To: design
Subject: kick-off, breakfront bookcase

Customers furnishing older country houses ask us for a large wall piece that shows books and china behind glass and hides household things below. We want a breakfront bookcase, its centre standing forward of two wings, with glazed doors above, drawers and cupboards beneath, and a plinth and cornice. We expect to build 60 a year.

**Room and delivery**
- Ceiling 2.4 m; free wall 2.3 m wide, with open floor beyond both ends. No more than 700 mm from the wall.
- It must go through a doorway 750 mm wide and 1950 mm high. It may travel in pieces.
- Empty mass 200 kg at most.
- Movers grip a cornice if they can reach it. It must carry its piece when one end is lifted.
- Walls have studs at 600 mm centres. The bookcase must stay up when pulled forward at the cornice with 300 N.

**Shelves**
- Two rows of books, each 180 mm deep, at 50 kg per metre of shelf. Sag 5 mm at most after years of load.
- Files 320 mm high must fit on every level behind the glass.
- An empty shelf must not tip under 100 N pressed 25 mm behind its front edge.

**Drawers**
- Each holds 4 kg of linen or cutlery and opens at least two thirds of its length.
- Pull under 50 N over the whole travel.
- A drawer must not fall out in use, but must come out for cleaning.
- An open drawer should still look like traditional joinery.

**Doors**
- Each opens 150° or more when opened alone, stays shut by itself and lets go below 30 N.

**Environment**
- Heated rooms, 35 to 65 % relative humidity over the year, with no splits and no sticking.

Processes and suppliers are open.

# The design

## What the room and the books demand

The books set the loads. At 50 kg per metre, a bay 920 mm wide carries 46 kg, or 451 N. The program lists higher loads, 0.6 N per mm of shelf and 50 N a drawer; the sums here use the brief's. Two rows need 360 mm of shelf depth. Humidity matters as much: I allow 1 % movement across the grain of solid softwood over the year, about 4 mm on a side panel 428 mm deep.

Mass decides the timber. I estimate 187 kg in pine at 500 kg/m³, about 175 kg of it wood. Oak at 700 kg/m³ would bring the wood alone to 245 kg, so the case is pine. Board thickness is limited too. The 18 mm boards cover about 5.6 m², and making them 25 mm would add 5.6 × 0.007 × 500 = 20 kg, more than the margin of 13 kg.

## Getting it through the door

One piece, 2312 high, 2080 wide and 630 deep, cannot pass a 750 × 1950 opening whichever way it is turned. Three full-height bays would pass, but need two more uprights of about 2186 × 428 × 20 mm, or 19 kg, and leave joints running up through plinth and cornice.

I split it at the waist. The base is 955 high. The upper case is 1267, plus a 90 mm crown. The waist moulding rises 10 mm above the joint, so it locates the upper case and hides the line. Six 4 × 50 screws go down through the upper floors and 18 mm packing blocks, 14 mm into the base top.

## Making the centre step forward

The wings are 480 wide and 450 deep, which leaves shelves about 415 mm deep. The centre is 960 wide and stands 100 mm forward. With 80 mm of cornice the depth is 630. The two partitions are deeper than the ends and form the step themselves.

Wing doors could hang beside the step or on the outer stiles. Beside it, the hinge is about 80 mm from a corner standing 100 mm forward, and the door stops near 130°. So they hang on the outer stiles. The centre has a pair of doors, each 397.5 wide. Hinge pins stand 3 mm in front of the frame, so every door swings 180°.

## Shelves that hold two rows

A 22 mm centre shelf, taken as a beam with E = 8000 N/mm², sags 5 × 0.49 × 920⁴ / (384 × 8000 × 459,000) = 1.2 mm. The adjustable one rests on four points and does worse: I estimate 1.5 mm new and 3 mm after creep. At 18 mm that becomes 1.5 × (22/18)³ × 2 = 5.5 mm, which fails. In its middle position the 22 mm edge hides behind a glazing bar 28 mm wide. The centre floors stay at 18 mm. As bare boards they reach 4.5 mm after creep, and they are also glued to the rail in front.

In each glazed bay one shelf is fixed and ties the uprights together. The other has five heights, 32 mm apart. With it in the middle position, 320 mm files pass upright into the centre bay at every level: 356 mm are clear under the door catches, 324 mm above the fixed shelf and 370 mm under the door stop. This sets the height of the upper case. One 132 mm lower would leave 312 mm under the catches and, with the shelf raised fully, about 270 mm of door opening above it.

Support holes are 11 mm deep from both faces of a 20 mm partition, so they must not line up. They lie 45 mm from the edges in the wings and 85 mm in the centre. Pressed 25 mm behind its edge, an empty wing shelf tips at 16.8 × 168 / 15 = 188 N and the centre one at 165 N.

## Doors and panels that can move

Frames are 22 mm thick, with 3 mm gaps all round. Cupboard panels float with 2 mm of room at each side; the widest, 310 mm, needs about 3 mm in total. Each glazed door has six panes of 3 mm float glass between tenoned bars, bedded on silicone and held by pinned beads.

A 20 N magnetic catch under the fixed shelf holds each door. The stop lies at the head of the knob side only, and the floor's edge is cut back 1.5 mm behind the door, so nothing binds near the hinges.

## Drawers on wood

Steel runners would pull more easily, but they show and narrow the drawer. I use dovetailed pine drawers on waxed wood, with guides beside them and kickers above. Gaps are 1 mm at the sides and 2 mm on top, where 131 mm of side may swell 1.3 mm. A turn button on the drawer's back meets a block behind the top rail after 298 mm of a 430 mm wing drawer, or 368 mm of a 530 mm centre drawer. The blocks are 40 mm deep in the wings and 70 mm in the centre. Turned level, the button lets the drawer out.

## Mouldings across moving sides

Plinth, waist, dentil band and crown each run in seven mitred lengths. Glued all along a side panel, an end length would split it. The end lengths of plinth, waist and dentil band are glued at the front and screwed from inside through slots with about 4 mm of travel each way.

The crown leans 30°, so it comes from a 40 mm board instead of a 90 mm block. Behind each end crown a batten 30 mm thick is screwed to the roof, also through slots. These are plain, and each 4 × 45 screw has its head in a 12 mm cup washer. Lifting one end of the upper case, estimated at 100 kg with its shelves and doors, takes 490 N. At the crown's edge this gives 490 × 170 / 52 / 3 = 534 N a screw.

## Holding it to the wall

A pine rail under the roof spans two studs. With the case's own weight ignored, 300 N at 2312 mm becomes 300 × 2312 / 2162 = 321 N at the rail, or 160 N for each wall screw.

## Making sixty a year

No mould or die pays at this volume. Boards are edge-glued pine, sawn, then housed and drilled on a CNC router. Stopped housings therefore get round ends, and stepped boards get relieved inside corners. Frame members are planed, routed and tenoned. Mouldings are mitred and routed, with no undercuts. Knobs are turned. Backs and drawer bottoms are 6 mm plywood, which hardly moves. Glass, hinges, catches, shelf supports, screws, cup washers and nails are bought.

## Order of assembly

1. Glue the base boards between partitions and ends; fit guides, drawer stops and catches.
2. Add face frames, door stops, plinth and waist.
3. Glue the blocks behind the top rails, fit the drawers and their buttons while the top is open, then the base top with its kickers, then the back.
4. Build the upper case in the same way, with dentil band, roof, wall rail, battens, crown and shelves.
5. Stack and screw the cases, hang the doors, and fix the rail to the wall.

## Check against the brief

- **Ceiling, wall, depth:** met, at 2312, 2080 and 630 mm. Fully open wing doors reach 240 mm beyond the case sides.
- **Doorway:** met; the deeper piece is 630 mm.
- **Mass:** to be tested; estimated 187 kg.
- **Lifting by the cornice:** to be tested; 534 N a screw against an estimated 640 N for pulling its head through a round hole; a slot holds less. There a bare head would bear on 14 mm² instead of 34, so 640 × 14 / 34 = 264 N, and the case could drop. The cup washer bears on 57 mm² beside the slot, which gives 640 × 57 / 34 = 1073 N. The 24 mm of thread in the batten, at an estimated 50 N per mm, holds 1200 N. A lift test must confirm this.
- **Forward pull:** to be tested with screws chosen for the wall.
- **Two rows of books:** met, with at least 415 mm of depth.
- **Sag:** to be tested; 4.5 mm calculated at worst.
- **Files:** met with the adjustable shelf in its middle position or one step higher; upright files pass at every level, with 324 mm at the tightest, or 321 mm once the shelf above has crept by 3 mm. In its other three positions one level is too low for them.
- **Shelf tipping:** met, at 165 N or more. At the very edge a wing shelf tips at about 70 N.
- **Drawer opening:** met, at 69 %.
- **Drawer retention and removal:** met by the button; upright it overlaps its block by 10 mm, level it passes 15 mm below.
- **Drawer pull:** met by calculation, thanks to the blocks. Without them a loaded centre drawer, which weighs 61 N, would open 438 mm and press its kickers with 61 × 199 / 89 = 136 N. With friction of 0.2 the pull would be 0.2 × (61 + 2 × 136) = 67 N, and pass 50 N in the last 25 mm or so. Wing drawers would end near 48 N. Stopped at 69 % of the drawer's length, the pull ends at 0.2 × (61 + 2 × 61 × 129 / 159) = 32 N in the centre and lower in the wings, and stays under 50 N even with friction of 0.3.
- **Traditional look of an open drawer:** met; dovetails and wooden runners.
- **Door swing:** met, 180°.
- **Doors stay shut, release below 30 N:** to be tested; the catch is rated 20 N.
- **Humidity:** to be tested over a year; the gaps and slots cover the 1 % allowed.

Release waits for the lift test.

design.py (build123d, millimetres) builds the pieces and their assembly, and ends with product, the parts list, where each made piece names the folder of its shop programs. Its other words: bodies: what moves as one, the first standing still; joins: how the copies of a body hold; joints: a tree, each at 0 in the pose drawn; stops: copies that meet at the end of a range; order: each copy with the way it comes from, and how far; show: about six seconds of the product at work; carries: the load of its use; yearly: how many are made in a year; spec: the ratings, loads, sizes and flows of such a product. Part 1 of 2:

FILE: design.py
"""Pine breakfront bookcase: a base with drawers and cupboards, and a glazed upper case under a dentil cornice."""
from collections import defaultdict
from dataclasses import dataclass
from itertools import pairwise, product as every
from math import atan, ceil, degrees, radians, tan

from build123d import *


LEFT, RIGHT = -1, 1
HAND = {LEFT: "Left", RIGHT: "Right"}
FIT = 0.2  # play in glued joints
# Sanding eases every sharp edge by about a millimetre; they are drawn square

# Carcass; wide boards and the door panels are edge-glued from strips, and drawn as one plank
WING_WIDTH, CENTRE_WIDTH, WING_DEPTH, STEP = 480, 960, 450, 100
BASE_HEIGHT, UPPER_HEIGHT = 955, 1267  # the cases part behind the waist moulding
UPRIGHT, BOARD, HOUSING, HOUSING_R, PLY = 20, 18, 5, 7, 6
TONGUE, TONGUE_LONG, TONGUE_PLAY, BACK_REBATE, BACK_PLAY = 10, 6, 0.5, 12, 1
CUPBOARD_SHELF, SHELF_SETBACK, SHELF_PLAY, SHELF = 475, 5, 1.5, {"Wing": 18, "Centre": 22}
SHELF_LOAD, DRAWER_LOAD = 0.6, 50  # newtons a millimetre for two rows of books, and newtons
PEG, PEG_LONG, PEG_HOLE, SPOON, SPOON_WIDE, COLLAR = 5, 10, 11, 12, 8, 1  # 5 mm spoon supports in 5 mm holes
PEG_PITCH, PEG_STEPS, PEG_IN = 32, 2, {"Wing": 45, "Centre": 85}  # steps up and down, and from the edges
TOP_SCREW_IN, JOINING_IN, JOINING_REAR, BLOCK_LONG, BLOCK_WIDE = 50, 95, 50, 60, 40
WALL_RAIL, WALL_RAIL_HIGH, WALL_RAIL_THICK, WALL_RAIL_SCREWS = 800, 65, 30, (-350, -120, 120, 350)
WALL_SCREWS, WALL_SCREW_DROP = (-300, 300), 42  # at stud centres, and below the ceiling

# Face frames; heights count from the foot of their case
FRAME, STILE, DIVIDER = 22, 78, 28
BEAD, BEAD_R = 8, 3
CUPBOARD_OPENING, DRAWER_OPENING, GLAZED_OPENING = (150, 728), (772, 905), (26, 1154)
BOTTOM_RAIL_FOOT = 80
TENON, TENON_THICK, DIVIDER_TENON, MORTISE_SPARE = 22, 7, 12, 0.5
MORTISE, MORTISE_RUN_ON = TENON_THICK + FIT, 5.5  # the round ends lie beyond the tenon

# Doors
GAP, GLAZED_FRAME, CUPBOARD_FRAME, BAR, ROWS, COLUMNS = 3, 50, 57, 16, 3, 2
OVOLO, OVOLO_R, OVOLO_STEP = 6, 5, 1
GLASS_SEAT, GLASS_BED, GLASS, GLASS_PLAY, BAR_TENON = 9, 1, 3, 1, BAR / 2 - MORTISE_SPARE
GLASS_BACK = GLASS_SEAT + GLASS_BED + GLASS
PANEL, PANEL_TONGUE, PANEL_REBATE, PANEL_GROOVE = 12, TENON_THICK - FIT, 16, 15
PANEL_PLAY, PANEL_END_PLAY = 2, 1
BOLECTION_LAP, BOLECTION_PROUD, KNOB_IN = 14, 6, 24
SHUT_LAP, DOOR_PLAY = 10, 1.5  # floor and stop reach so far into the opening; the floor stays clear of the door's back
DOOR_STOP_LONG, DOOR_STOP_HIGH, DOOR_STOP_THICK = 100, 36, 9  # for each door

# Drawers
DRAWER_GAP, DRAWER_TOP_GAP = 1, 2  # the sides and the front swell upward
DRAWER_HEIGHT = DRAWER_OPENING[1] - DRAWER_OPENING[0] - DRAWER_TOP_GAP
DRAWER_SHORT, DRAWER_WALL, DRAWER_GROOVE, BOTTOM_AT = 20, 12, 5, 11  # a drawer ends so far short of the wall
BACK_IN = 50  # the sides run on past the back, and steady the open drawer
BUTTON_LONG, BUTTON_WIDE, BUTTON_THICK, BUTTON_DROP = 70, 20, 8, 23  # its screw lies so far down the back
BUTTON_BLOCK, BUTTON_BLOCK_DEEP = 60, {"Wing": 40, "Centre": 70}  # behind the top rail, where the button meets it
TAIL, TAIL_LONG, TAIL_ANGLE, TAIL_PITCH, TAILS = 16, 12, 14, 26, 5  # machine dovetails
TAIL_AXIS = DRAWER_WALL - TAIL / 2
TAIL_HEIGHTS = [DRAWER_HEIGHT / 2 + (i - (TAILS - 1) / 2) * TAIL_PITCH for i in range(TAILS)]
GUIDE, GUIDE_LONG, GUIDE_SCREWS = 22, 380, (40, 340)
GUIDE_HIGH = BASE_HEIGHT - BOARD - DRAWER_OPENING[1]
STOP_LONG, STOP_WIDE, STOP_HIGH, STOP_IN = 60, 30, 8, 60  # behind the front, under the bottom

# Fittings
HINGE, HINGE_IN, KNUCKLE_R, KNUCKLES, PIN_HEAD = 50, 78, 3, 5, 3  # loose-pin butt hinge 50 x 40
LEAF, LEAF_WIDE, LEAF_R, PIN, HINGE_SCREWS = 1.5, 17, 3.5, 3, (-16, 16)
CATCH_WIDE, CATCH_DEEP, CATCH_HIGH, CATCH_FOOT, STRIKE = 46, 22, 14, 4, 1.5
CATCH_SCREWS = [(-17, 15), (17, 15)]
PILOT, CLEARANCE = {3: 2, 4: 2.6}, {3: 3.2, 4: 4.5}  # for 3 and 4 mm countersunk wood screws
COUNTERSINK, SLOT, SLOT_TRAVEL = 8, 4.8, 8  # for 4 mm screws
CUP, CUP_THICK = 12, 2.5  # washer that carries a countersunk head over a plain slot
PLAIN_HOLE = 5.5  # passes a 5 mm wall screw
BUTTON_PILOT, BOARD_PILOT, FITTING_PILOT, MOULDING_PILOT, BATTEN_PILOT, KNOB_PILOT, TOP_PILOT = 9, 15, 16, 16, 25, 25, 28  # depths
NAIL, PANEL_PIN, NAIL_PITCH, NAIL_IN = (1.6, 25), (1, 15), 180, 50

# Sections, as (projection, height); a third number is the radius of the arc to that point, negative if hollow
PLINTH = [(0, 0), (20, 0), (20, 81), (14, 87, 6), (8, 95, -10), (3, 100, 5), (0, 100)]
WAIST_HIGH, WAIST_SEAT, WAIST_PLAY = 48, 37, 1.5  # its back is rebated above the seat, where the upper case drops in
WAIST = [(0, 0), (8, 0), (20, 12, 12), (20, 21), (28, 38, -22), (30, 38), (30, 44), (26, WAIST_HIGH, 4),
         (WAIST_PLAY, WAIST_HIGH), (WAIST_PLAY, WAIST_SEAT), (0, WAIST_SEAT)]
DENTIL_PROUD, DENTIL_HIGH, DENTIL_FLOOR, DENTIL_BEAD_AT, DENTIL_BEAD_R = 28, 54, 13, 29, 9
DENTIL = [(0, 0), (14, 0), (14, 2), (22, 10, 8), (22, 15), (25, 15), (24, 28, -13), (22, 38, 6), (22, 41),
          (DENTIL_PROUD, 41), (DENTIL_PROUD, DENTIL_HIGH), (0, DENTIL_HIGH)]
CROWN_PROUD, CROWN_HIGH = 80, 90
CROWN_FOOT, CROWN_SPRING = 10, 30  # its foot on the case and the slope of its back
CROWN = [(-CROWN_FOOT, 0), (30, 0), (30, 3), (37, 11, 7), (45, 26, -20), (45, 30), (48, 30), (58, 44, 13),
         (78, 81, -38), (CROWN_PROUD, 81), (CROWN_PROUD, CROWN_HIGH),
         (CROWN_HIGH * tan(radians(CROWN_SPRING)) - CROWN_FOOT, CROWN_HIGH)]
BATTEN_LONG, BATTEN_HEEL, BATTEN_HIGH, BATTEN_SCREW_IN, BATTEN_SCREWS = 380, 90, 30, 38, (-150, 0, 150)
BATTEN = [(-BATTEN_HEEL, 0), (-CROWN_FOOT, 0), (BATTEN_HIGH * tan(radians(CROWN_SPRING)) - CROWN_FOOT, BATTEN_HIGH),
          (-BATTEN_HEEL, BATTEN_HIGH)]
BOLECTION = [(0, 0), (BOLECTION_LAP, 0), (BOLECTION_LAP, -7), (28, -7), (28, -4), (24, 0, 4), (22, 0),
             (13, 3, -12), (10, 3), (7, BOLECTION_PROUD, 3), (5, BOLECTION_PROUD), (0, 1, 5)]
FRAME_BEAD = [(0, -FRAME), (BEAD, -FRAME), (BEAD, -BEAD_R), (BEAD - BEAD_R, 0, BEAD_R),
              (BEAD - 2 * BEAD_R, -BEAD_R, BEAD_R), (0, -BEAD_R)]
SASH = [(0, -GLASS_SEAT), (OVOLO, -GLASS_SEAT), (OVOLO, -OVOLO_STEP - OVOLO_R), (OVOLO - OVOLO_R, -OVOLO_STEP, OVOLO_R),
        (0, -OVOLO_STEP)]
KNOB = [(0, 0), (16, 0), (16, 4), (11, 9, 5), (8, 12, -3), (11, 15, -3), (15, 22.5, 9), (8.5, 31.5, 9.5), (0, 33, 25)]
PLINTH_AT, WAIST_AT, DENTIL_AT = 0, 917, UPPER_HEIGHT - DENTIL_HIGH
END_SCREWS = (110, 280)  # from the back, through slots into the end mouldings
PLINTH_SCREW, WAIST_SCREW, DENTIL_SCREW = 45, 10, 12  # above the moulding's foot


def divide(start, end, count, bar):
    """Equal spans with a bar between each two."""
    pitch = (end - start + bar) / count
    return [(start + i * pitch, start + (i + 1) * pitch - bar) for i in range(count)]


def gaps(spans, start, end):
    """What the spans leave of start to end."""
    marks = [start, *[x for span in spans for x in span], end]
    return [(a, b) for a, b in zip(marks[::2], marks[1::2]) if b - a > FIT]


@dataclass
class Bay:
    name: str
    kind: str
    side: int
    width: float
    depth: float
    hands: tuple  # the sides on which its doors hang

    def __post_init__(self):
        self.x = self.side * (CENTRE_WIDTH + WING_WIDTH) / 2
        self.shift = self.side * UPRIGHT / 2  # from the middle of its boards to the middle of its face
        self.middle, self.front = self.x - self.shift, FRAME - self.depth  # of its boards
        self.clear = self.width - (UPRIGHT if self.side else 2 * UPRIGHT)
        self.board_long, self.board_deep = self.clear + 2 * HOUSING, self.depth - FRAME - PLY
        self.shelf, self.peg_rows = SHELF[self.kind], (self.front + PEG_IN[self.kind], -PLY - PEG_IN[self.kind])
        self.top_screws = (self.front + TOP_SCREW_IN, self.front / 2, -TOP_SCREW_IN)
        self.joining_screws = [(side * (self.board_long / 2 - JOINING_IN), self.board_deep - JOINING_REAR) for side in HAND]
        self.opening = self.width - 2 * STILE
        self.rail = self.opening + 2 * BEAD
        self.door = (self.opening - GAP) / len(self.hands) - GAP
        self.drawer_spans = divide(-self.opening / 2, self.opening / 2, len(self.hands), DIVIDER + 2 * BEAD)
        self.drawer = self.drawer_spans[0][1] - self.drawer_spans[0][0] - 2 * DRAWER_GAP
        self.drawer_long = self.depth - DRAWER_SHORT
        self.guides = [self.shift + x for a, b in self.drawer_spans for x in (a - GUIDE / 2, b + GUIDE / 2)]
        self.kickers = [self.shift + (a + b + side * (self.drawer - DRAWER_WALL)) / 2 for a, b in self.drawer_spans for side in HAND]
        self.catches = [self.shift + hand * (self.opening / 2 - GAP - self.door + KNOB_IN) for hand in self.hands]


@dataclass
class Case:
    name: str
    height: float
    foot: float  # lower edge of the bottom rail
    openings: list  # the first takes the doors
    boards: list  # undersides of the housed boards; the second is the shelf that carries the catches
    end_screws: list
    door: str
    door_frame: float
    pegs: tuple = ()  # heights of the holes for a loose shelf

    def __post_init__(self):
        low, high = self.openings[0]
        self.door_high, self.door_middle = high - low - 2 * GAP, (low + high) / 2
        self.spans = [(a - BEAD, b + BEAD) for a, b in self.openings]
        self.rails = gaps(self.spans, self.foot, self.height)
        self.hinges = [way * (self.door_high / 2 - HINGE_IN) for way in (-1, 1)]
        self.ceiling = self.height - BOARD  # the uprights end here, under the top
        self.back_middle = (self.boards[0] + self.height) / 2
        self.strike = self.boards[1] - CATCH_HIGH / 2 - self.door_middle

    def housings(self, bay):
        return [(z, z + thick + FIT) for z, thick in zip(self.boards, (BOARD, bay.shelf, BOARD))]


@dataclass
class Member:
    """A stile, rail or bar, lying along x with its face at z = 0. Its edges are -1 and 1 in y."""
    length: float  # between the shoulders
    core: float  # width of the flat between its mouldings
    lip: list  # section of the moulding along each opening; a panel's groove if None
    openings: dict  # edge: spans
    tenon: float = 0
    mate: float = TENON  # length of the tenons that it takes
    foot: float = 0
    hinge_edge: int = 0
    hinges: tuple = ()
    tongue_edge: int = 0  # grooved along this edge of the back, for an upright's tongue
    knob_edge: int = 0
    strike: float = 0

    def __post_init__(self):
        self.lip_wide = self.lip[1][0] if self.lip else 0
        self.reach = {edge: self.core / 2 + self.lip_wide * (edge in self.openings) for edge in (-1, 1)}
        self.mortises = {edge: gaps(spans, self.foot, self.length) for edge, spans in self.openings.items()}


LIGHTS = divide(GLAZED_OPENING[0] + GAP + GLAZED_FRAME, GLAZED_OPENING[1] - GAP - GLAZED_FRAME, ROWS, BAR)
LIGHT_HIGH = LIGHTS[0][1] - LIGHTS[0][0]
FIXED_SHELF, LOOSE_SHELF = [high + (BAR - SHELF["Centre"]) / 2 for _, high in LIGHTS[:-1]]  # behind the glazing bars
BASE = Case("base", BASE_HEIGHT, BOTTOM_RAIL_FOOT, [CUPBOARD_OPENING, DRAWER_OPENING],
            [CUPBOARD_OPENING[0] + SHUT_LAP - BOARD, CUPBOARD_SHELF, DRAWER_OPENING[0] - BOARD],
            [PLINTH_AT + PLINTH_SCREW, WAIST_AT + WAIST_SCREW], "cupboard", CUPBOARD_FRAME)
UPPER = Case("upper", UPPER_HEIGHT, 0, [GLAZED_OPENING], [GLAZED_OPENING[0] + SHUT_LAP - BOARD, FIXED_SHELF],
             [DENTIL_AT + DENTIL_SCREW], "glazed", GLAZED_FRAME,
             [LOOSE_SHELF + i * PEG_PITCH for i in range(-PEG_STEPS, PEG_STEPS + 1)])
LEFT_WING = WING = Bay("Left", "Wing", LEFT, WING_WIDTH, WING_DEPTH, (LEFT,))
CENTRE = Bay("Centre", "Centre", 0, CENTRE_WIDTH, WING_DEPTH + STEP, (LEFT, RIGHT))
RIGHT_WING = Bay("Right", "Wing", RIGHT, WING_WIDTH, WING_DEPTH, (RIGHT,))
BAYS = [LEFT_WING, CENTRE, RIGHT_WING]
HALF = CENTRE_WIDTH / 2 + WING_WIDTH
TOP_SCREWS = [(side * (x - UPRIGHT / 2), y) for x, bay in ((HALF, WING), (CENTRE_WIDTH / 2, CENTRE)) for side in HAND for y in bay.top_screws]
JOINING_SCREWS = [(bay.middle + x, bay.front + y) for bay in BAYS for x, y in bay.joining_screws]
CROWN_SCREWS = [(side * (HALF - BATTEN_SCREW_IN), y - WING_DEPTH / 2) for side in HAND for y in BATTEN_SCREWS]
RAIL_SCREWS = [(x, -PLY - WALL_RAIL_THICK / 2) for x in WALL_RAIL_SCREWS]

# The seven runs of each moulding: start, heading, length, mitres (1 outside, -1 inside), count of dentils and gaps
RUNS = {"Left end": ((-HALF, 0), -90, WING_DEPTH, (0, 1), 11),
        "Left wing": ((-HALF, -WING_DEPTH), 0, WING_WIDTH, (1, -1), 12.3),
        "Left return": ((-CENTRE_WIDTH / 2, -WING_DEPTH), -90, STEP, (-1, 1), 2.5),
        "Centre": ((-CENTRE_WIDTH / 2, -CENTRE.depth), 0, CENTRE_WIDTH, (1, 1), 27),
        "Right return": ((CENTRE_WIDTH / 2, -CENTRE.depth), 90, STEP, (1, -1), 2.5),
        "Right wing": ((CENTRE_WIDTH / 2, -WING_DEPTH), 0, WING_WIDTH, (-1, 1), 12.3),
        "Right end": ((HALF, -WING_DEPTH), 90, WING_DEPTH, (1, 0), 11)}


# ---- Shared features

def section(points):
    with BuildSketch() as sketch:
        with BuildLine():
            for a, b in pairwise([*points, points[0]]):
                RadiusArc(a[:2], b[:2], -b[2]) if len(b) == 3 else Line(a[:2], b)
        make_face()
    return sketch.sketch


def block(x, y, z, mode=Mode.ADD):
    """A box between two values of each coordinate."""
    with Locations((min(x), min(y), min(z))):
        Box(max(x) - min(x), max(y) - min(y), max(z) - min(z), align=Align.MIN, mode=mode)


def facing(point, normal):
    return Plane(point, z_dir=normal).location


def screw_hole(size):
    CounterSinkHole(CLEARANCE[size] / 2, size, counter_sink_angle=90)


def screw_slot(thick):
    """The room of a countersunk slot along x, down from z = 0: it lets the wood move."""
    with BuildPart() as slot:
        with BuildSketch():
            SlotCenterToCenter(SLOT_TRAVEL, COUNTERSINK)
        extrude(amount=(SLOT - COUNTERSINK) / 2, taper=45)
        with BuildSketch():
            SlotCenterToCenter(SLOT_TRAVEL, SLOT)
        extrude(amount=-thick)
    return slot.part


def make_strip(long, wide, thick):
    """Anything that is only cut to size, with the middle of its face at the origin."""
    with BuildPart() as strip:
        Box(long, wide, thick, align=(Align.CENTER, Align.CENTER, Align.MAX))
    return strip.part


# ---- Carcass

def make_upright(case, side, bay):
    """An end (of a wing) or a partition (of the centre), with its outer face at x = 0 and the wall at y = 0."""
    inward, tall = -side, (0, case.ceiling)
    with BuildPart() as upright:
        block((0, inward * UPRIGHT), (bay.front, 0 if bay.side else -PLY), tall)
        block((inward * (UPRIGHT - TONGUE), inward * UPRIGHT), (bay.front - TONGUE_LONG, bay.front), tall)
        for housing in case.housings(bay):
            block((inward * (UPRIGHT - HOUSING), inward * UPRIGHT), (-bay.depth, 0), housing, Mode.SUBTRACT)
        pegs = [facing((inward * UPRIGHT, y, z), (inward, 0, 0)) for y in bay.peg_rows for z in case.pegs]
        if bay.side:
            block((inward * (UPRIGHT - BACK_REBATE), inward * UPRIGHT), (-PLY, 0), tall, Mode.SUBTRACT)
            with Locations([Plane((inward * UPRIGHT, -y, z), (0, 1, 0), (inward, 0, 0)) for y in END_SCREWS for z in case.end_screws]):
                add(screw_slot(UPRIGHT), mode=Mode.SUBTRACT)
        else:  # the wing's housings end behind its inner stile
            with BuildSketch(Plane.YZ):
                for low, high in case.housings(WING):
                    with Locations((0, (low + high) / 2)):
                        RectangleRounded(2 * (HOUSING_R - WING.front), high - low, HOUSING_R)
            extrude(amount=inward * HOUSING, mode=Mode.SUBTRACT)
            pegs += [facing((0, y, z), (side, 0, 0)) for y in WING.peg_rows for z in case.pegs]
        if pegs:
            with Locations(pegs):
                Cylinder(PEG / 2, PEG_HOLE, align=(Align.CENTER, Align.CENTER, Align.MAX), mode=Mode.SUBTRACT)
        with Locations([(inward * UPRIGHT / 2, y, case.ceiling) for y in bay.top_screws]):
            Hole(PILOT[4] / 2, TOP_PILOT)
    return upright.part


def make_board(bay, setback=0, thick=BOARD):
    """A housed board, with the back of the face frame at y = 0."""
    with BuildPart() as board:
        block((-bay.board_long / 2, bay.board_long / 2), (setback, bay.board_deep), (0, thick))
    return board.part


def make_catch_shelf(bay):
    """Fixed: it ties the uprights together and stiffens the back."""
    with BuildPart() as shelf:
        add(make_board(bay, SHELF_SETBACK, bay.shelf))
        with Locations([(x + dx, STRIKE + y) for x in bay.catches for dx, y in CATCH_SCREWS]):
            Hole(PILOT[3] / 2, BOARD_PILOT)
    return shelf.part


def make_loose_shelf(bay):
    """Lies on four supports, and comes out through the doors when tilted."""
    with BuildPart() as shelf:
        block((SHELF_PLAY - bay.clear / 2, bay.clear / 2 - SHELF_PLAY), (SHELF_SETBACK, bay.board_deep - SHELF_PLAY), (0, bay.shelf))
    return shelf.part


def make_deck(bay):
    """The board that the drawers run on."""
    with BuildPart() as deck:
        add(make_board(bay))
        with Locations([(x, y, BOARD) for x in bay.guides for y in GUIDE_SCREWS]):
            Hole(PILOT[4] / 2, BOARD_PILOT)
    return deck.part


def make_floor(bay):
    """Its edge is rebated above the sill, so that the doors don't bind on it beside their hinges."""
    with BuildPart() as floor:
        add(make_board(bay))
        block((-bay.board_long / 2, bay.board_long / 2), (0, DOOR_PLAY), (BOARD - SHUT_LAP, BOARD), Mode.SUBTRACT)
    return floor.part


def make_upper_floor(bay):
    with BuildPart() as floor:
        add(make_floor(bay))
        with Locations([(x, y, BOARD) for x, y in bay.joining_screws]):
            screw_hole(4)
    return floor.part


def make_joining_block():
    """Fills the room under the upper floor where a screw draws the two cases together."""
    with BuildPart() as packer:
        add(make_strip(BLOCK_LONG, BLOCK_WIDE, UPPER.boards[0]))
        Hole(PLAIN_HOLE / 2)
    return packer.part


def stepped_top():
    """One board that is screwed down on all four uprights, with the wall at y = 0."""
    with BuildPart() as top:
        block((-HALF, HALF), (WING.front, -PLY), (0, BOARD))
        block((-CENTRE_WIDTH / 2, CENTRE_WIDTH / 2), (CENTRE.front, -PLY), (0, BOARD))
        with Locations([(side * (CENTRE_WIDTH / 2 + HOUSING_R), WING.front) for side in HAND]):
            Hole(HOUSING_R)  # the cutter runs on past each inside corner
        with Locations([(x, y, BOARD) for x, y in TOP_SCREWS]):
            screw_hole(4)
    return top.part


def make_base_top():
    with BuildPart() as top:
        add(stepped_top())
        kickers = [(bay.middle + x, bay.front + y) for bay in BAYS for x in bay.kickers for y in GUIDE_SCREWS]
        with Locations(kickers, [(x, y, BOARD) for x, y in JOINING_SCREWS]):
            Hole(PILOT[4] / 2, BOARD_PILOT)
    return top.part


def make_roof():
    with BuildPart() as roof:
        add(stepped_top())
        with Locations([(x, y, BOARD) for x, y in RAIL_SCREWS]):
            screw_hole(4)
        with BuildSketch():
            with Locations(CROWN_SCREWS):
                SlotCenterToCenter(SLOT_TRAVEL, SLOT, rotation=90)
        extrude(amount=BOARD, mode=Mode.SUBTRACT)
    return roof.part

def make_wall_rail():
    """Keeps the case from tipping: on site two screws go from inside through it and the back, as long as the skirting needs."""
    with BuildPart() as rail:
        block((-WALL_RAIL / 2, WALL_RAIL / 2), (-PLY - WALL_RAIL_THICK, -PLY), (-WALL_RAIL_HIGH, 0))
        with Locations(RAIL_SCREWS):
            Hole(PILOT[4] / 2, TOP_PILOT)
        with Locations([facing((x, -PLY, -WALL_SCREW_DROP), (0, 1, 0)) for x in WALL_SCREWS]):
            Hole(PLAIN_HOLE / 2)
    return rail.part


def make_back(case):
    with BuildPart() as back:
        add(make_strip(2 * (HALF - UPRIGHT + BACK_REBATE - BACK_PLAY), case.height - case.boards[0] - 2 * BACK_PLAY, PLY))
        if case is UPPER:
            with Locations([(x, case.ceiling - WALL_SCREW_DROP - case.back_middle) for x in WALL_SCREWS]):
                Hole(PLAIN_HOLE / 2)
    return back.part

def make_door_stop(bay):
    """Lies behind the rail over the doors, above the catches: they shut against it on the knob side only."""
    return make_strip(DOOR_STOP_LONG * len(bay.hands), DOOR_STOP_HIGH, DOOR_STOP_THICK)


def make_guide():
    """Guides a drawer from the side, or from above as its kicker."""
    with BuildPart() as guide:
        block((0, GUIDE_LONG), (-GUIDE / 2, GUIDE / 2), (0, GUIDE_HIGH))
        with Locations((GUIDE_SCREWS[0], 0, GUIDE_HIGH)):
            screw_hole(4)
        with Locations((GUIDE_SCREWS[1], 0, GUIDE_HIGH)):
            add(screw_slot(GUIDE_HIGH), mode=Mode.SUBTRACT)
    return guide.part


# ---- Mouldings

def make_moulding(points, length, mitres=(-1, -1)):
    """A mitred length along x, which projects toward -y."""
    with BuildPart() as moulding:
        with BuildSketch(Plane((0, 0, 0), (0, -1, 0), (-1, 0, 0))):
            add(section(points))
        extrude(amount=length + STEP, both=True)
        split(bisect_by=Plane((0, 0, 0), z_dir=(1, -mitres[0], 0)))
        split(bisect_by=Plane((length, 0, 0), z_dir=(-1, -mitres[1], 0)))
    return moulding.part


def end_screws(run):
    """Where the screws lie along a run: only the ends, which cross the grain of the case, have them."""
    _, _, length, mitres, _ = RUNS[run]
    return [length - y if mitres[0] else y for y in END_SCREWS if 0 in mitres]


def make_run(points, run, screw_height=None):
    with BuildPart() as moulding:
        add(make_moulding(points, *RUNS[run][2:4]))
        for x in end_screws(run) if screw_height else ():
            with Locations(facing((x, 0, screw_height), (0, 1, 0))):
                Hole(PILOT[4] / 2, MOULDING_PILOT)
    return moulding.part


def make_crown(run):
    """Stands as the board that it is cut from; on the case it leans forward."""
    with BuildPart() as crown:
        add(make_run(CROWN, run), rotation=(-CROWN_SPRING, 0, 0))
    return crown.part


def make_crown_batten():
    """Glued behind an end crown and screwed to the roof, so that the case can be lifted by its cornice."""
    with BuildPart() as batten:
        add(make_moulding(BATTEN, BATTEN_LONG, (0, 0)))
        with Locations([(BATTEN_LONG / 2 + x, BATTEN_SCREW_IN) for x in BATTEN_SCREWS]):
            Hole(PILOT[4] / 2, BATTEN_PILOT)
    return batten.part


def dentil_gaps(run):
    """The gaps between the dentils, counted from a whole one at the outside corner."""
    _, _, length, mitres, cells = RUNS[run]
    cell = (length + sum(mitres) * DENTIL_PROUD) / cells
    starts = [i * cell - DENTIL_PROUD for i in range(1, int(cells), 2)]
    return [(x, x + cell) if mitres[0] == 1 else (length - x - cell, length - x) for x in starts]


def make_dentil_band(run):
    with BuildPart() as band:
        add(make_run(DENTIL, run, DENTIL_SCREW))
        for start, end in dentil_gaps(run):
            with BuildSketch(Plane.YZ.offset(start)):
                with Locations((-DENTIL_FLOOR, 0)):
                    Rectangle(DENTIL_PROUD, DENTIL_HIGH, align=(Align.MAX, Align.MIN))
                with Locations((-DENTIL_FLOOR, DENTIL_BEAD_AT)):
                    Circle(DENTIL_BEAD_R, mode=Mode.SUBTRACT)
            extrude(amount=end - start, mode=Mode.SUBTRACT)
    return band.part


# ---- Stiles, rails and bars: tenoned, with their mouldings mitred into each other

def make_member(m):
    def edge_plane(edge):
        return Plane((0, edge * m.reach[edge], 0), (1, 0, 0), (0, edge, 0))

    with BuildPart() as member:
        block((0, m.length), (-m.core / 2, m.core / 2), (-FRAME, 0))
        block((-m.tenon, m.length + m.tenon), (-m.core / 2, m.core / 2), ((-FRAME - TENON_THICK) / 2, (TENON_THICK - FRAME) / 2))
        for edge, spans in m.openings.items():
            if m.lip:
                for a, b in spans:
                    with Locations(Pos(b if edge > 0 else a, edge * m.core / 2) * Rot(0, 0, 90 + 90 * edge)):
                        add(make_moulding(m.lip, b - a))
            else:
                block((-m.tenon, m.length + m.tenon), (edge * (m.core / 2 - PANEL_GROOVE), edge * m.core / 2),
                      ((-FRAME - MORTISE) / 2, (MORTISE - FRAME) / 2), Mode.SUBTRACT)
            for a, b in m.mortises[edge]:
                with BuildSketch(edge_plane(edge)):
                    with Locations(((a + b) / 2, edge * FRAME / 2)):
                        SlotOverall(b - a + 2 * MORTISE_RUN_ON, MORTISE)
                extrude(amount=-(m.lip_wide + m.mate + MORTISE_SPARE), mode=Mode.SUBTRACT)
        for x in m.hinges:
            with BuildSketch(edge_plane(m.hinge_edge)):
                with Locations((x, 0)):
                    RectangleRounded(HINGE + FIT, 2 * LEAF_WIDE + FIT, LEAF_R)
            extrude(amount=-LEAF, mode=Mode.SUBTRACT)
            with Locations([edge_plane(m.hinge_edge) * Pos(x + dx, m.hinge_edge * FRAME / 2, -LEAF) for dx in HINGE_SCREWS]):
                Hole(PILOT[3] / 2, FITTING_PILOT)
        if m.tongue_edge:
            block((0, m.length), tongue_groove(m), (-FRAME, TONGUE_LONG + MORTISE_SPARE - FRAME), Mode.SUBTRACT)
        if m.knob_edge:
            y = m.knob_edge * (m.core / 2 - KNOB_IN)
            with Locations(facing((m.length / 2, y, -FRAME), (0, 0, -1))):
                screw_hole(4)
            with Locations((m.length / 2 + m.strike, y, -FRAME)):
                Hole(PILOT[3] / 2, FITTING_PILOT)
    return member.part


def tongue_groove(m):
    return [m.tongue_edge * (m.core / 2 - y) for y in (UPRIGHT - TONGUE - TONGUE_PLAY, UPRIGHT + TONGUE_PLAY)]


def hanging_stile(case, side):
    return Member(case.height, STILE - BEAD, FRAME_BEAD, {side: case.spans}, foot=case.foot, tongue_edge=-side,
                  hinge_edge=side, hinges=[case.door_middle + z for z in case.hinges])


def inner_stile(case, side):
    return Member(case.height, STILE - BEAD, FRAME_BEAD, {-side: case.spans}, foot=case.foot)


def frame_rail(case, bay, level):
    spans = [divide(0, bay.rail, len(bay.hands) if opening == DRAWER_OPENING else 1, DIVIDER) for opening in case.openings]
    low, high = case.rails[level]
    edges = {edge: spans[i] for edge, i in ((-1, level - 1), (1, level)) if 0 <= i < len(spans)}
    return Member(bay.rail, high - low, FRAME_BEAD, edges, TENON, DIVIDER_TENON)


def drawer_divider():
    low, high = BASE.spans[1]
    return Member(high - low, DIVIDER, FRAME_BEAD, dict.fromkeys((-1, 1), [(0, high - low)]), DIVIDER_TENON)


def door_spans(case, length, lights):
    return divide(case.door_frame, length - case.door_frame, lights if case is UPPER else 1, BAR)


def door_stile(case, edge, **fittings):
    return Member(case.door_high, case.door_frame, SASH if case is UPPER else None,
                  {edge: door_spans(case, case.door_high, ROWS)}, **fittings)


def hinge_stile(case):
    return door_stile(case, -1, hinge_edge=1, hinges=[case.door_high / 2 + z for z in case.hinges])


def knob_stile(case, hand):
    return door_stile(case, 1, knob_edge=-1, strike=-hand * case.strike)


def door_rail(case, bay):
    length = bay.door - 2 * case.door_frame
    lip, lights = (SASH, COLUMNS) if case is UPPER else (None, 1)
    return Member(length, case.door_frame, lip, {-1: divide(0, length, lights, BAR)}, TENON, BAR_TENON)


def cross_bar(bay):
    rail = door_rail(UPPER, bay)
    return Member(rail.length, BAR, SASH, dict.fromkeys((-1, 1), rail.openings[-1]), TENON, BAR_TENON)


def upright_bar():
    return Member(LIGHT_HIGH, BAR, SASH, dict.fromkeys((-1, 1), [(0, LIGHT_HIGH)]), BAR_TENON)


# ---- What fills the doors

def light_wide(bay):
    return cross_bar(bay).openings[1][0][1]


def pane_size(bay):
    """Glass is cut to whole millimetres."""
    return [int(light - 2 * GLASS_PLAY) for light in (light_wide(bay), LIGHT_HIGH)]


def make_pane(bay):
    return make_strip(*pane_size(bay), GLASS)


def make_glazing_bead(light):
    """Four go round a pane, each butting on the next."""
    return make_strip(light - OVOLO, OVOLO, FRAME - GLASS_BACK)


def panel_opening(bay):
    return bay.door - 2 * CUPBOARD_FRAME, BASE.door_high - 2 * CUPBOARD_FRAME


def make_panel(bay):
    """Floats in the grooves, with room to swell across its width."""
    wide, high = panel_opening(bay)
    wide, high = wide + 2 * (PANEL_GROOVE - PANEL_PLAY), high + 2 * (PANEL_GROOVE - PANEL_END_PLAY)
    with BuildPart() as panel:
        add(make_strip(wide, high, PANEL_TONGUE))
        add(make_strip(wide - 2 * PANEL_REBATE, high - 2 * PANEL_REBATE, PANEL))
    return panel.part


def make_panel_moulding(opening):
    return make_moulding(BOLECTION, opening + 2 * BOLECTION_LAP)


def make_knob():
    with BuildPart() as knob:
        with BuildSketch(Plane.XZ):
            add(section(KNOB))
        revolve(axis=Axis.Z)
        Hole(PILOT[4] / 2, KNOB_PILOT)
    return knob.part


# ---- Drawers, with the face at z = 0 and the deck at y = 0

def dovetails(x, wide):
    """The tails at the front of a side whose outer face is at x, and as far again outside it."""
    with BuildPart() as tails:
        with BuildSketch(Plane.XY.offset(TAIL_LONG - FRAME)):
            with Locations([(x, y) for y in TAIL_HEIGHTS]):
                SlotCenterToCenter(2 * TAIL_AXIS, wide)
        extrude(amount=-TAIL_LONG, taper=TAIL_ANGLE)
    return tails.part


def make_drawer_front(bay):
    ends = (-bay.drawer / 2, bay.drawer / 2)
    with BuildPart() as front:
        block(ends, (DRAWER_GAP, DRAWER_HEIGHT), (-FRAME, 0))
        add([dovetails(x, TAIL) for x in ends], mode=Mode.SUBTRACT)
        block(ends, (BOTTOM_AT, BOTTOM_AT + PLY + FIT), (-FRAME, DRAWER_GROOVE - FRAME), Mode.SUBTRACT)
        with Locations(facing((0, (DRAWER_GAP + DRAWER_HEIGHT) / 2, -FRAME), (0, 0, -1))):
            screw_hole(4)
    return front.part


def make_drawer_side(bay, side):
    inside, end = (-side * (DRAWER_WALL - DRAWER_GROOVE), -side * DRAWER_WALL), -bay.drawer_long
    with BuildPart() as wall:
        add(dovetails(0, TAIL - FIT))
        split(bisect_by=Plane((0, 0, 0), z_dir=(-side, 0, 0)))
        block((0, -side * DRAWER_WALL), (0, DRAWER_HEIGHT), (end, -FRAME))
        block(inside, (BOTTOM_AT, BOTTOM_AT + PLY + FIT), (end, 0), Mode.SUBTRACT)
        block(inside, (0, DRAWER_HEIGHT), (end + BACK_IN, end + BACK_IN + DRAWER_WALL + FIT), Mode.SUBTRACT)
    return wall.part


def make_drawer_back(bay):
    high = DRAWER_HEIGHT - BOTTOM_AT - PLY
    with BuildPart() as back:
        add(make_strip(bay.drawer - 2 * (DRAWER_WALL - DRAWER_GROOVE), high, DRAWER_WALL))
        with Locations((0, high / 2 - BUTTON_DROP)):
            Hole(PILOT[3] / 2, BUTTON_PILOT)
    return back.part


def make_drawer_bottom(bay):
    return make_strip(bay.drawer - 2 * (DRAWER_WALL - DRAWER_GROOVE + FIT), bay.drawer_long - BACK_IN - FRAME + DRAWER_GROOVE, PLY)


def make_turn_button():
    """Upright, it meets the block behind the top rail and keeps the drawer in; turned level, it lets the drawer out."""
    with BuildPart() as button:
        add(make_strip(BUTTON_LONG, BUTTON_WIDE, BUTTON_THICK))
        screw_hole(3)
    return button.part


# ---- Bought parts

def make_screw(d, length):
    with BuildPart() as screw:
        with BuildSketch(Plane.XZ):
            add(section([(0, 0), (0, -length), (0.1, -length), (d / 2, 1.2 * d - length), (d / 2, -d / 2), (d, 0)]))
        revolve(axis=Axis.Z)
    return screw.part


def make_nail(d, length):
    # The rings on the shank of the larger nail are left off
    with BuildPart() as nail:
        Cylinder(d / 2, length, align=(Align.CENTER, Align.CENTER, Align.MAX))
        Cylinder(d, d / 4, align=(Align.CENTER, Align.CENTER, Align.MIN))
    return nail.part


def make_leaf(side):
    """Half of a hinge, with the pin along y: the frame's leaf lies on the left, the door's on the right."""
    knuckles = divide(-HINGE / 2, HINGE / 2, KNUCKLES, FIT / 2)
    inner = Plane((side * GAP / 2, 0, -KNUCKLE_R), (0, 1, 0), (-side, 0, 0))
    with BuildPart() as leaf:
        with BuildSketch(inner):
            RectangleRounded(HINGE, 2 * LEAF_WIDE, LEAF_R)
        extrude(amount=-LEAF)
        split(bisect_by=Plane.XY, keep=Keep.BOTTOM)
        with Locations([inner * Pos(y, side * FRAME / 2) for y in HINGE_SCREWS]):
            screw_hole(3)
        for i, (a, b) in enumerate(knuckles):
            with Locations(facing((0, (a + b) / 2, 0), (0, 1, 0))):
                if (i % 2 == 0) == (side == LEFT):
                    Cylinder(KNUCKLE_R, b - a)
                else:
                    Cylinder(KNUCKLE_R + FIT, b - a + FIT, mode=Mode.SUBTRACT)
        Cylinder(PIN / 2 + FIT / 4, HINGE, rotation=(90, 0, 0), mode=Mode.SUBTRACT)
    return leaf.part


def make_hinge_pin():
    with BuildPart() as pin:
        Cylinder(PIN / 2, HINGE, align=(Align.CENTER, Align.CENTER, Align.MAX))
        Cylinder(KNUCKLE_R, PIN_HEAD, align=(Align.CENTER, Align.CENTER, Align.MIN))
    return pin.part


def make_catch():
    with BuildPart() as catch:
        block((-CATCH_WIDE / 2, CATCH_WIDE / 2), (0, CATCH_DEEP), (-CATCH_FOOT, 0))
        block((-CATCH_WIDE / 4, CATCH_WIDE / 4), (0, CATCH_DEEP), (-CATCH_HIGH, 0))
        with Locations([facing((x, y, -CATCH_FOOT), (0, 0, -1)) for x, y in CATCH_SCREWS]):
            screw_hole(3)
    return catch.part


def make_strike_plate():
    with BuildPart() as plate:
        add(make_strip(CATCH_WIDE / 2, CATCH_HIGH, STRIKE))
        with Locations(facing((0, 0, -STRIKE), (0, 0, -1))):
            screw_hole(3)
    return plate.part


def make_cup_washer():
    """Spreads the pull of a batten screw on both sides of its slot."""
    with BuildPart() as washer:
        Cylinder(CUP / 2, CUP_THICK, align=(Align.CENTER, Align.CENTER, Align.MAX))
        screw_hole(4)
    return washer.part


def make_shelf_support():
    """Its pin lies in the upright at x < 0. The shelf lies on the spoon at z = 0, and its end keeps the collar in."""
    with BuildPart() as support:
        with BuildSketch(Plane.YZ):
            Circle(PEG / 2)
        extrude(amount=-PEG_LONG)
        with BuildSketch(Plane.YZ):
            Circle(PEG)
        extrude(amount=COLLAR)
        block((0, SPOON), (-SPOON_WIDE / 2, SPOON_WIDE / 2), (-PEG / 2, 0))
    return support.part


# ---- Putting it together

X, Y, Z = Vector(1, 0, 0), Vector(0, 1, 0), Vector(0, 0, 1)
FRONT = Rot(90, 0, 0)  # x to the right, y up, z out of the face
UP = Rot(0, 0, 90)  # stands a member on end
places, joins, joints, stops, bodies, door_stops = defaultdict(list), [], [], [], {"case": []}, {}


def glue(these, those):
    joins.extend([a, b, "glue"] for a in these for b in those)


class Bench:
    """A group that is built aside, in its own coordinates: it notes where each copy lies, and the way it goes in."""

    def __init__(self, name, at):
        self.name, self.at, self.steps, self.copies = name, at, [], []

    def way(self, vector):
        return [round(v, 3) for v in (self.at * Pos(vector)).position - self.at.position]

    def put(self, piece, spots, way, glued=(), travel=60):
        first = len(places[piece]) + 1
        places[piece] += [self.at * spot for spot in spots]
        names = [f"{piece}-{first + i}" for i in range(len(spots))]
        self.steps.append({"put": list(names), "from": self.way(way), "travel": travel})
        self.copies += names
        glue(names, glued)
        return names

    def drive(self, piece, points, way):
        return self.put(piece, [facing(point, way) for point in points], way)

    def take(self, group, **move):
        self.steps += [{"group": group.name, "steps": group.steps}, {"put": ["@" + group.name], **move}]
        self.copies += group.copies


def face_frame(bench, case, bay, uprights):
    """Glues up a face frame and fixes it to the case. Gives its rails, from the bottom up, and its two stiles."""
    frame = Bench(f"{bay.name} {case.name} frame", bench.at * Pos(bay.x, -bay.depth) * FRONT)
    names = ["bottom", "drawer", "top"] if case is BASE else ["bottom", "top"]
    rails, stiles = [], {}
    for level, (name, (low, high)) in enumerate(zip(names, case.rails)):
        divider = []
        if bay is CENTRE and level == 2:
            divider = frame.put("Drawer divider", [Pos(0, case.spans[1][0]) * UP], Y, rails[-1:])
        rails += frame.put(f"{bay.kind} {case.name} {name} rail", [Pos(-bay.rail / 2, (low + high) / 2)], Y, divider)
    for side in HAND:
        piece = f"{HAND[side]} {case.name} hanging stile" if side in bay.hands else f"{bay.name} {case.name} inner stile"
        stiles[side] = frame.put(piece, [Pos(side * (bay.width - STILE + BEAD) / 2, 0) * UP], side * X, rails)
        glue(stiles[side], uprights[side])
    bench.take(frame, **{"from": frame.way(Z), "travel": 2 * STEP})
    return rails, stiles


def fit_moulding(bench, name, z, grounds, screw_height=None, lean=0):
    """Fixes the seven lengths of a moulding, glued to their grounds and at the mitres, but never across an end panel."""
    fixed = {}
    for run in ("Left wing", "Right wing", "Left return", "Right return", "Centre", "Left end", "Right end"):
        start, heading, *_ = RUNS[run]
        spot, side = Pos(*start, z) * Rot(0, 0, heading), heading / 90
        fixed[run] = bench.put(f"{run} {name}", [spot * Rot(lean, 0, 0)], side * X if "end" in run else -Y, grounds[run], 2 * STEP)
        if screw_height and end_screws(run):
            bench.drive("Moulding screw", [(spot * Pos(x, UPRIGHT, screw_height)).position for x in end_screws(run)], -side * X)
    for a, b in pairwise(RUNS):
        glue(fixed[a], fixed[b])
    return fixed


def fit_guides(bench, piece, xs, at, way):
    """Screws guides onto a deck (way = 1), or kickers under a top."""
    for x in xs:
        bench.put(piece, [at * Pos(x, 0) * Rot(0, 90 - 90 * way, 0) * UP], way * Z)
    bench.drive("Long screw", [(at * Pos(x, y, way * GUIDE_HIGH)).position for x in xs for y in GUIDE_SCREWS], way * Z)


def fit_top(bench, case, rails):
    """The top takes its kickers, or the roof its wall rail; then it is glued to the top rails and screwed to the uprights."""
    top = Bench(f"{case.name} top", bench.at * Pos(0, 0, case.ceiling))
    board = top.put("Base top" if case is BASE else "Roof", [Pos()], Z, rails)
    if case is BASE:
        for bay in BAYS:
            fit_guides(top, "Drawer kicker", bay.kickers, Pos(bay.middle, bay.front), -1)
    else:
        board += top.put("Wall rail", [Pos()], -Z, board)
        top.drive("Long screw", [(x, y, BOARD) for x, y in RAIL_SCREWS], Z)
    bench.take(top, **{"from": top.way(Z), "travel": 2 * STEP})
    bench.drive("Long screw", [(x, y, case.height) for x, y in TOP_SCREWS], Z)
    return board

def fit_crown(bench, bands, grounds):
    """The crown is glued on the dentil band, and to the frames in front or to a batten at each end."""
    backing = {run: names[:1] for run, names in grounds.items()}
    for run in ("Left end", "Right end"):
        start, heading, length, *_ = RUNS[run]
        backing[run] = bench.put("Crown batten", [Pos(*start, UPPER_HEIGHT) * Rot(0, 0, heading) * Pos((length - BATTEN_LONG) / 2, 0)], Z)
    heads = [(x, y, UPPER.ceiling - CUP_THICK) for x, y in CROWN_SCREWS]
    bench.drive("Cup washer", heads, -Z)
    bench.drive("Long screw", heads, -Z)
    fit_moulding(bench, "crown", UPPER_HEIGHT, {run: bands[run] + backing[run] for run in RUNS}, lean=CROWN_SPRING)


def fit_loose_shelf(bench, bay):
    supports = []
    for side in HAND:
        spots = [Pos(bay.middle + side * bay.clear / 2, y, LOOSE_SHELF) * Rot(0, 0, 90 + 90 * side) for y in bay.peg_rows]
        supports += bench.put("Shelf support", spots, -side * X)
    shelf, = bench.put(f"{bay.kind} top shelf", [Pos(bay.middle, bay.front, LOOSE_SHELF)], Y, travel=bay.depth)
    joins.extend([shelf, support, "rests"] for support in supports)

def nail_row(start, end):
    span = end - start - 2 * NAIL_IN
    count = ceil(span / NAIL_PITCH)
    return [start + NAIL_IN + i * span / count for i in range(count + 1)]


def fit_back(bench, case, grounds):
    """Glued and nailed to the uprights, the top and every housed board."""
    bench.put(f"{case.name.title()} back", [Pos(0, -PLY, case.back_middle) * FRONT], Y, grounds)
    rows = [side * x for side in HAND for x in (HALF - UPRIGHT + BACK_REBATE / 2, (CENTRE_WIDTH - UPRIGHT) / 2)]
    across = [bay.middle + x for bay in BAYS for x in nail_row(-bay.clear / 2, bay.clear / 2)]
    bench.drive("Nail", [(x, 0, z) for x in rows for z in nail_row(case.boards[0], case.ceiling)], Y)
    bench.drive("Nail", [(x, 0, z + BOARD / 2) for z in (*case.boards, case.ceiling) for x in across], Y)


def build_case(case, at):
    """The base or the upper case: carcass, inside fittings, face frames, mouldings, top and back."""
    bench, uprights, boards = Bench(f"{case.name} case", at), {}, defaultdict(list)

    def spot(bay, z):
        return Pos(bay.middle, bay.front, z)

    def upright(kind, side, x, glued):
        return bench.put(f"{HAND[side]} {case.name} {kind}", [Pos(side * x, 0)], side * X, glued)

    partitions = {LEFT: upright("partition", LEFT, CENTRE_WIDTH / 2, ())}
    for bay in (CENTRE, LEFT_WING, RIGHT_WING):
        side = bay.side or RIGHT
        held = partitions[bay.side or LEFT]
        pieces = ([f"{bay.kind} board", f"{bay.name} shelf", f"{bay.name} deck"] if case is BASE else
                  [f"{bay.kind} upper floor", f"{bay.name} shelf"])
        for piece, z in zip(pieces, case.boards):
            boards[bay.name] += bench.put(piece, [spot(bay, z)], side * X, held)
        outer = upright("end" if bay.side else "partition", side, abs(bay.x) + bay.width / 2, boards[bay.name])
        partitions.setdefault(side, outer)
        uprights[bay.name] = {side: outer, -side: held}

    for bay in BAYS:
        if case is BASE:
            deck = spot(bay, DRAWER_OPENING[0])
            fit_guides(bench, "Drawer guide", bay.guides, deck, 1)
            ends = [bay.shift + x for a, b in bay.drawer_spans for x in (a + STOP_IN, b - STOP_IN)]
            bench.put("Drawer stop", [deck * Pos(x, STOP_WIDE / 2, STOP_HIGH) for x in ends], Z, boards[bay.name][2:])
        else:
            bench.put("Joining block", [spot(bay, case.boards[0]) * Pos(x, y) for x, y in bay.joining_screws], -Z, boards[bay.name][:1])
        catches = [spot(bay, case.boards[1]) * Pos(x, STRIKE) for x in bay.catches]
        bench.put("Magnetic catch", catches, -Z)
        bench.drive("Small screw", [(catch * Pos(x, y, -CATCH_FOOT)).position for catch in catches for x, y in CATCH_SCREWS], -Z)

    low, high = {}, {}  # what each run of the plinth, and of the moulding at the top, is glued to
    top_rails = []
    for bay in BAYS:
        rails, stiles = face_frame(bench, case, bay, uprights[bay.name])
        glue(rails[:1], boards[bay.name][:1])
        if case is BASE:
            glue(rails[1:2], boards[bay.name][2:])
        head = spot(bay, case.openings[0][1] - SHUT_LAP + DOOR_STOP_HIGH / 2) * Pos(sum(bay.catches) / len(bay.catches), 0) * FRONT
        door_stops[case.name, bay.name] = bench.put(f"{bay.kind} door stop", [head], Y, rails[1:2] + boards[bay.name][2:])
        top_rails += rails[-1:]
        run = f"{bay.name} wing" if bay.side else "Centre"
        low[run], high[run] = rails[:1], rails[-1:]
        for side in bay.hands:
            run = f"{HAND[side]} end" if bay.side else f"{HAND[side]} return"
            low[run] = high[run] = stiles[side] + ([] if bay.side else partitions[side])

    if case is BASE:
        fit_moulding(bench, "plinth", PLINTH_AT, low, PLINTH_SCREW)
        fit_moulding(bench, "waist moulding", WAIST_AT, high, WAIST_SCREW)
        for bay in BAYS:  # the drawers are fitted while their runs can be reached from above
            for hand, span in zip(bay.hands, bay.drawer_spans):
                fit_drawer(bench, bay, hand, span)
        top = fit_top(bench, case, top_rails)
    else:
        bands = fit_moulding(bench, "dentil band", DENTIL_AT, high, DENTIL_SCREW)
        top = fit_top(bench, case, top_rails)
        fit_crown(bench, bands, high)
        for bay in BAYS:
            fit_loose_shelf(bench, bay)
    sides = [name for bay in (LEFT_WING, RIGHT_WING) for names in uprights[bay.name].values() for name in names]
    fit_back(bench, case, sides + top + [name for names in boards.values() for name in names])
    return bench


def fit_knob(bench, x, y, ground):
    """The screw takes the pull; glue under the rose keeps a hand from twisting it loose."""
    bench.put("Knob", [Pos(x, y)], Z, ground)
    bench.drive("Long screw", [(x, y, -FRAME)], -Z)


def fit_leaves(bench, piece, side, case):
    leaves = bench.put(piece, [Pos(-GAP / 2, y, KNUCKLE_R) for y in case.hinges], -side * X)
    x = (side - 1) * GAP / 2
    bench.drive("Small screw", [(x, y + dy, -FRAME / 2) for y in case.hinges for dy in HINGE_SCREWS], -side * X)
    return leaves


def around(x, y, wide, high):
    """The four sides of a rectangle, clockwise from the top: the place of each one's middle, and whether it is upright."""
    return [(Pos(x, y) * Rot(0, 0, -90 * i) * Pos(0, (wide if i % 2 else high) / 2), i % 2) for i in range(4)]


def hang_door(room, case, at, bay, hand):
    """A door has its hinges at x = 0 and its knob at y = 0; a right-hand one is turned over, and has its own knob stile."""
    name = f"{bay.name.lower()} {case.door} door" if bay.side else f"centre {HAND[hand].lower()} {case.door} door"
    door = Bench(name, at * Pos(bay.x + hand * (bay.opening / 2 - GAP), -bay.depth, case.door_middle) * FRONT * Rot(0, 0, 90 + 90 * hand))
    frame, wide, high = case.door_frame, bay.door, case.door_high
    rail = f"{bay.kind} {case.door} door rail"
    rails = door.put(rail, [Pos(wide - frame, (frame - high) / 2) * Rot(0, 0, 180)], -Y)
    rows = [(a - high / 2, b - high / 2) for a, b in door_spans(case, high, ROWS)]
    for a, b in rows:
        if case is UPPER:
            filling = door.put("Upright glazing bar", [Pos(wide / 2, a) * UP], Y, rails[-1:])
        else:
            filling = door.put(f"{bay.kind} door panel", [Pos(wide / 2, 0, (PANEL_TONGUE - FRAME) / 2)], Y)
        piece, core = (rail, frame) if b == rows[-1][1] else (f"{bay.kind} cross glazing bar", BAR)
        rails += door.put(piece, [Pos(frame, b + core / 2)], Y, filling if case is UPPER else ())
    stiles = door.put(f"{case.door.title()} door hinge stile", [Pos(frame / 2, -high / 2) * UP], -X, rails)
    stiles += door.put(f"{HAND[hand]} {case.door} door knob stile", [Pos(wide - frame / 2, -high / 2) * UP], X, rails)

    if case is UPPER:
        for (row, (a, b)), (c, d) in every(enumerate(rows), door_spans(case, wide, COLUMNS)):
            x, y = (c + d) / 2, (a + b) / 2
            door.put(f"{bay.kind} pane", [Pos(x, y + hand * GLASS_PLAY, -GLASS_SEAT - GLASS_BED)], -Z, [rails[row + (hand == RIGHT)]])
            for side, upright in around(x, y, d - c, b - a):
                bead = side * Pos(OVOLO / 2, -OVOLO / 2, -GLASS_BACK)
                door.put("Upright glazing bead" if upright else f"{bay.kind} glazing bead", [bead], -Z)
                pins = [bead * Pos(way * (b - a if upright else d - c) / 4, -OVOLO / 2, (GLASS_BACK - FRAME) / 2) for way in (-1, 1)]
                door.drive("Panel pin", [pin.position for pin in pins], (side * Pos(-Y)).position - side.position)
    else:
        sizes = [size + 2 * BOLECTION_LAP for size in panel_opening(bay)]
        for (side, upright), ground in zip(around(wide / 2, 0, *sizes), (rails[1], stiles[1], rails[0], stiles[0])):
            piece = "Upright panel moulding" if upright else f"{bay.kind} panel moulding"
            door.put(piece, [side * Pos(-sizes[upright] / 2, 0)], Z, [ground])
        # A pin at the middle of each end keeps the panel centred and leaves its edges free
        door.drive("Panel pin", [(wide / 2, way * (high / 2 - frame + PANEL_GROOVE / 4), -FRAME) for way in (-1, 1)], -Z)
    fit_knob(door, wide - KNOB_IN, 0, stiles[1:])
    strike = door.put("Strike plate", [Pos(wide - KNOB_IN, -hand * case.strike, -FRAME)], -Z)
    door.drive("Small screw", [(wide - KNOB_IN, -hand * case.strike, -FRAME - STRIKE)], -Z)
    fit_leaves(door, "Hinge door leaf", RIGHT, case)

    jamb = Bench(name, door.at)
    leaves = fit_leaves(jamb, "Hinge frame leaf", LEFT, case)
    room.steps += jamb.steps
    hinge = {"at": list((door.at * Pos(-GAP / 2, 0, KNUCKLE_R)).position), "axis": [0, 0, hand]}
    room.take(door, turn={**hinge, "angle": 90}, **{"from": [0, -1, 0], "travel": STEP})
    pins = room.put("Hinge pin", [Pos(*hinge["at"]) * Pos(0, 0, z + HINGE / 2) for z in case.hinges], Z)
    joins.extend([pin, leaf, "rests"] for pin, leaf in zip(pins, leaves[::-hand]))

    # A glazed door swings on until its face meets the corner of the case, a cupboard door until its moulding meets the stile
    swing = 180 + (2 * degrees(atan(KNUCKLE_R / (STILE + GAP / 2))) if case is UPPER else 0)
    bodies[name] = door.copies
    # The catch holds the door only when it is shut; open, it stays by the friction of its upright pins
    catch = strike + [f"Magnetic catch-{len(places['Strike plate'])}"]
    joints.append({"name": name, "type": "hinge", "on": "case", "moves": name, **hinge, "range": [0, round(swing, 1)], "holds_by": catch})
    stops.append({"joint": name, "at": 0, "between": stiles[1:] + door_stops[case.name, bay.name]})
